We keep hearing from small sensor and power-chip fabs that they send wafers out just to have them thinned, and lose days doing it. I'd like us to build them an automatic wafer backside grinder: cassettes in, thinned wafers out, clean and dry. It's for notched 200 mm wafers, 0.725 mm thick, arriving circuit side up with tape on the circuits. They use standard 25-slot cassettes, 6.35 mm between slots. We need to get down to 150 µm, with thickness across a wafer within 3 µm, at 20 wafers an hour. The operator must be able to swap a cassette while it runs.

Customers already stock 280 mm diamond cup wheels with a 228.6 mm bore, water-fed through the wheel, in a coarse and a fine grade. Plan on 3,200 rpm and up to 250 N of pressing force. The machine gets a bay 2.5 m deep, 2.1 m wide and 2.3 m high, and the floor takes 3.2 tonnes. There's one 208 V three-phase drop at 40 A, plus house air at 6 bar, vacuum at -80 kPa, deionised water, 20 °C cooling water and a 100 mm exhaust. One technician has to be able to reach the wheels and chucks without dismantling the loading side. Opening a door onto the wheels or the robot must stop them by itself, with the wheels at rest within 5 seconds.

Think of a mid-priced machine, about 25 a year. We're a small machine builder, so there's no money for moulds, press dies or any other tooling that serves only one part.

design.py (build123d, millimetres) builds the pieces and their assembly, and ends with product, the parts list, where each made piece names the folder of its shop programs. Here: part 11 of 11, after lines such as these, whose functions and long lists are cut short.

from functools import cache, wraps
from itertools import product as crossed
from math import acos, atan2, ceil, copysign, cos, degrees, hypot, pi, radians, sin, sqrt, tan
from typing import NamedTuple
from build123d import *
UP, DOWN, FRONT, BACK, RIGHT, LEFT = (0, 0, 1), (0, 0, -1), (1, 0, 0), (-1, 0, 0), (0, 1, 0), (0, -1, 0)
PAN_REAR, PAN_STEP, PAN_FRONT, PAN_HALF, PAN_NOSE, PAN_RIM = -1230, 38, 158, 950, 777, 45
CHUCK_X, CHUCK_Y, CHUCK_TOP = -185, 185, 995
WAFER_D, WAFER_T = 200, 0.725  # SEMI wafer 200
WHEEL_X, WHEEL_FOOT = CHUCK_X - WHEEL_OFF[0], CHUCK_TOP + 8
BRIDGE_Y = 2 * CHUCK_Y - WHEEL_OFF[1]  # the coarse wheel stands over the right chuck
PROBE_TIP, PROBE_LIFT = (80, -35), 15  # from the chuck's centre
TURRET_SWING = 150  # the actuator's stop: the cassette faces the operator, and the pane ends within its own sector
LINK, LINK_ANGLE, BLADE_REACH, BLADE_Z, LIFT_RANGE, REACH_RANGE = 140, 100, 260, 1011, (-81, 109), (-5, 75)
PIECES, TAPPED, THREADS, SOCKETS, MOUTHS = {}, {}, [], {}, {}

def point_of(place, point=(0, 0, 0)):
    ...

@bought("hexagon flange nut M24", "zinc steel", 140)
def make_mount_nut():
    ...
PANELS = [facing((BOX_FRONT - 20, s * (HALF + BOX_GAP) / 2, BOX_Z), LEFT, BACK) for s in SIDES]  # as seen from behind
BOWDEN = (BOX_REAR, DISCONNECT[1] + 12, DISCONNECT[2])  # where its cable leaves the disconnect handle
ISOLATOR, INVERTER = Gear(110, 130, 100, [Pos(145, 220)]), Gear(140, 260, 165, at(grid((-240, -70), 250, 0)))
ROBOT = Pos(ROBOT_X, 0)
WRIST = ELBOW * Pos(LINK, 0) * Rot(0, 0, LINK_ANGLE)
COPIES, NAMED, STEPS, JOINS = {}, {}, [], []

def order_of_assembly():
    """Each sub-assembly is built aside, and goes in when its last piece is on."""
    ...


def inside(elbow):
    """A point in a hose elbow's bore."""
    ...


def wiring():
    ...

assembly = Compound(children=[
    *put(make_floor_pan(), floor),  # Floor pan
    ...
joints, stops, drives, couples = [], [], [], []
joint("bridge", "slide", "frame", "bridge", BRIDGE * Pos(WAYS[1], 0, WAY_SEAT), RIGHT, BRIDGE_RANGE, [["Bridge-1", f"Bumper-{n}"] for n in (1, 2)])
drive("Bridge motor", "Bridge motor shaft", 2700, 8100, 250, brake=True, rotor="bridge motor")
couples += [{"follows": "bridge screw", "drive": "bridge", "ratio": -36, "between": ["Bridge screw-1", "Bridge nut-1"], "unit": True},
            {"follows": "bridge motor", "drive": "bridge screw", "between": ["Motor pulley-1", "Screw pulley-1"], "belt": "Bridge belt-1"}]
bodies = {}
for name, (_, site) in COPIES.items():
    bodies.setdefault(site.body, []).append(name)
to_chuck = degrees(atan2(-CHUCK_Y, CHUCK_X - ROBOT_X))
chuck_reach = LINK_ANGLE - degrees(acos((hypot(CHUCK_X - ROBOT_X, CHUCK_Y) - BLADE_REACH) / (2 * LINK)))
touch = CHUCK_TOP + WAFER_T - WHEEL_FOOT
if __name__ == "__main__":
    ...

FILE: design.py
    # 208 V, three phases: conduit hub, isolator, contactor, drive breakers. The control breaker lies before the contactor.
    #   It draws 20 A with one wheel cutting; the feeder, 10 mm2 behind 40 A fuses, bears all branches at their ratings, 33 A.
    #   Wheel stators, 11 A: an inverter each, 4 x 2.5 screened through their column's chain.
    #   Feed, bridge and chuck motors with brakes and encoders, to 3.5 A: the servo amplifier, 8 x 0.5 screened.
    #   Robot, spin and aligner motors, 1.5 A: the robot controller, 8 x 0.25 screened. It and the computer are fed by the umbilical.
    # 24 V, 10 A: power supply, and fused ways on the interface board.
    #   Limit sensors, reed switches, load cells, gauge heads, beacons, lubricator, fan and screen: the board, each by its lead.
    #   The power box's fan: a 1 A fuse terminal.
    #   Valves, and the flow, pressure and chuck vacuum switches: the two valve islands, on CAN.
    #   Emergency button, door switches and door sensors, each on two channels: the safety relay, which drops the contactor, has the wheels braked
    #   and lets the dump valve vent the control air, by 3 x 1.0 to the fluid box.
    # Air 5.5 bar, water and vacuum: from the house by the service manifold. Oil: from the lubricator to a metering manifold in each column.
    product = {
        "name": "Automatic wafer backside grinder",
        "yearly": 25,
        "pieces": PIECES,
        "bodies": bodies,
        "joins": JOINS,
        "joints": joints,
        "stops": stops,
        "couples": couples,
        "drives": drives,
        "cables": [{"d": 8, "finish": "black plastic",  # the Bowden cable by which the handle works the isolator
                    "through": [["left box", BOWDEN, FRONT],
                                ["left box", point_of(PANELS[0] * ISOLATOR.places[0], (ISOLATOR.wide / 2, 0, ISOLATOR.deep - 15)), RIGHT]]}],
        "slings": [["Left way cover-1", "frame", "bridge"], ["Right way cover-1", "frame", "bridge"],
                   ["Shoulder boot-1", "inner arm", "frame"], ["Elbow boot-1", "inner arm", "outer arm"]],
        "tools": [{"on": "Porous plate-1", "at": [CHUCK_X, -CHUCK_Y, CHUCK_TOP], "payload_kg": 30},  # the grinding force
                  {"on": "Porous plate-2", "at": [CHUCK_X, CHUCK_Y, CHUCK_TOP], "payload_kg": 30},
                  {"on": "Wheel hub-1", "at": [WHEEL_X, BRIDGE_Y - CHUCK_Y, WHEEL_FOOT], "payload_kg": 3},
                  {"on": "Wheel hub-2", "at": [WHEEL_X, BRIDGE_Y + CHUCK_Y, WHEEL_FOOT], "payload_kg": 3},
                  {"on": "Blade-1", "at": point_of(ROBOT * WRIST, (BLADE_REACH, 0, BLADE_Z)), "payload_kg": 0.1}],
        "stands": False,
        "mounted": [*NAMED["Floor pan"], *NAMED["Floor anchor"]],
        "harnesses": wiring(),
        "order": order_of_assembly(),
        "show": [{"move": {"turret 1": TURRET_SWING, "robot turn": to_chuck, "coarse feed": touch, "right probe": PROBE_LIFT, "coarse wheel": 720}, "seconds": 1.2},
                 {"move": {"robot reach": chuck_reach, "coarse wheel": 2160, "right chuck": 360}, "seconds": 1.2},
                 {"move": {"robot reach": 0, "coarse feed": 0, "right probe": 0}, "seconds": 0.8},
                 {"move": {"bridge": -2 * CHUCK_Y, "turret 1": 0, "robot lift": 40}, "seconds": 1.4},
                 {"move": {"fine feed": touch, "right probe": PROBE_LIFT, "fine wheel": 1440, "right chuck": 720, "left chuck": 360}, "seconds": 1.4}],
        "spec": {"size": [None, 2 * PAN_HALF, None], "grams": 2_800_000,
                 "volts": 208, "watts": 7200, "wafer": WAFER_D, "rpm": 4000, "bar": 5.5,
                 "flows": [{"of": "water", "bar": 3, "bore": 3, "in": inside(f"Hose elbow-{n}"), "out": inside(f"Hose elbow-{n + 1}")}
                           for n in (2, 9)],  # the cooling jackets of a chuck and a wheel spindle
                 "mates": [["Chuck base-1", "wafer chuck 200", [CHUCK_X, -CHUCK_Y, CHUCK_TOP], UP], ["Cassette-1", "wafer slots 200"]]},
    }
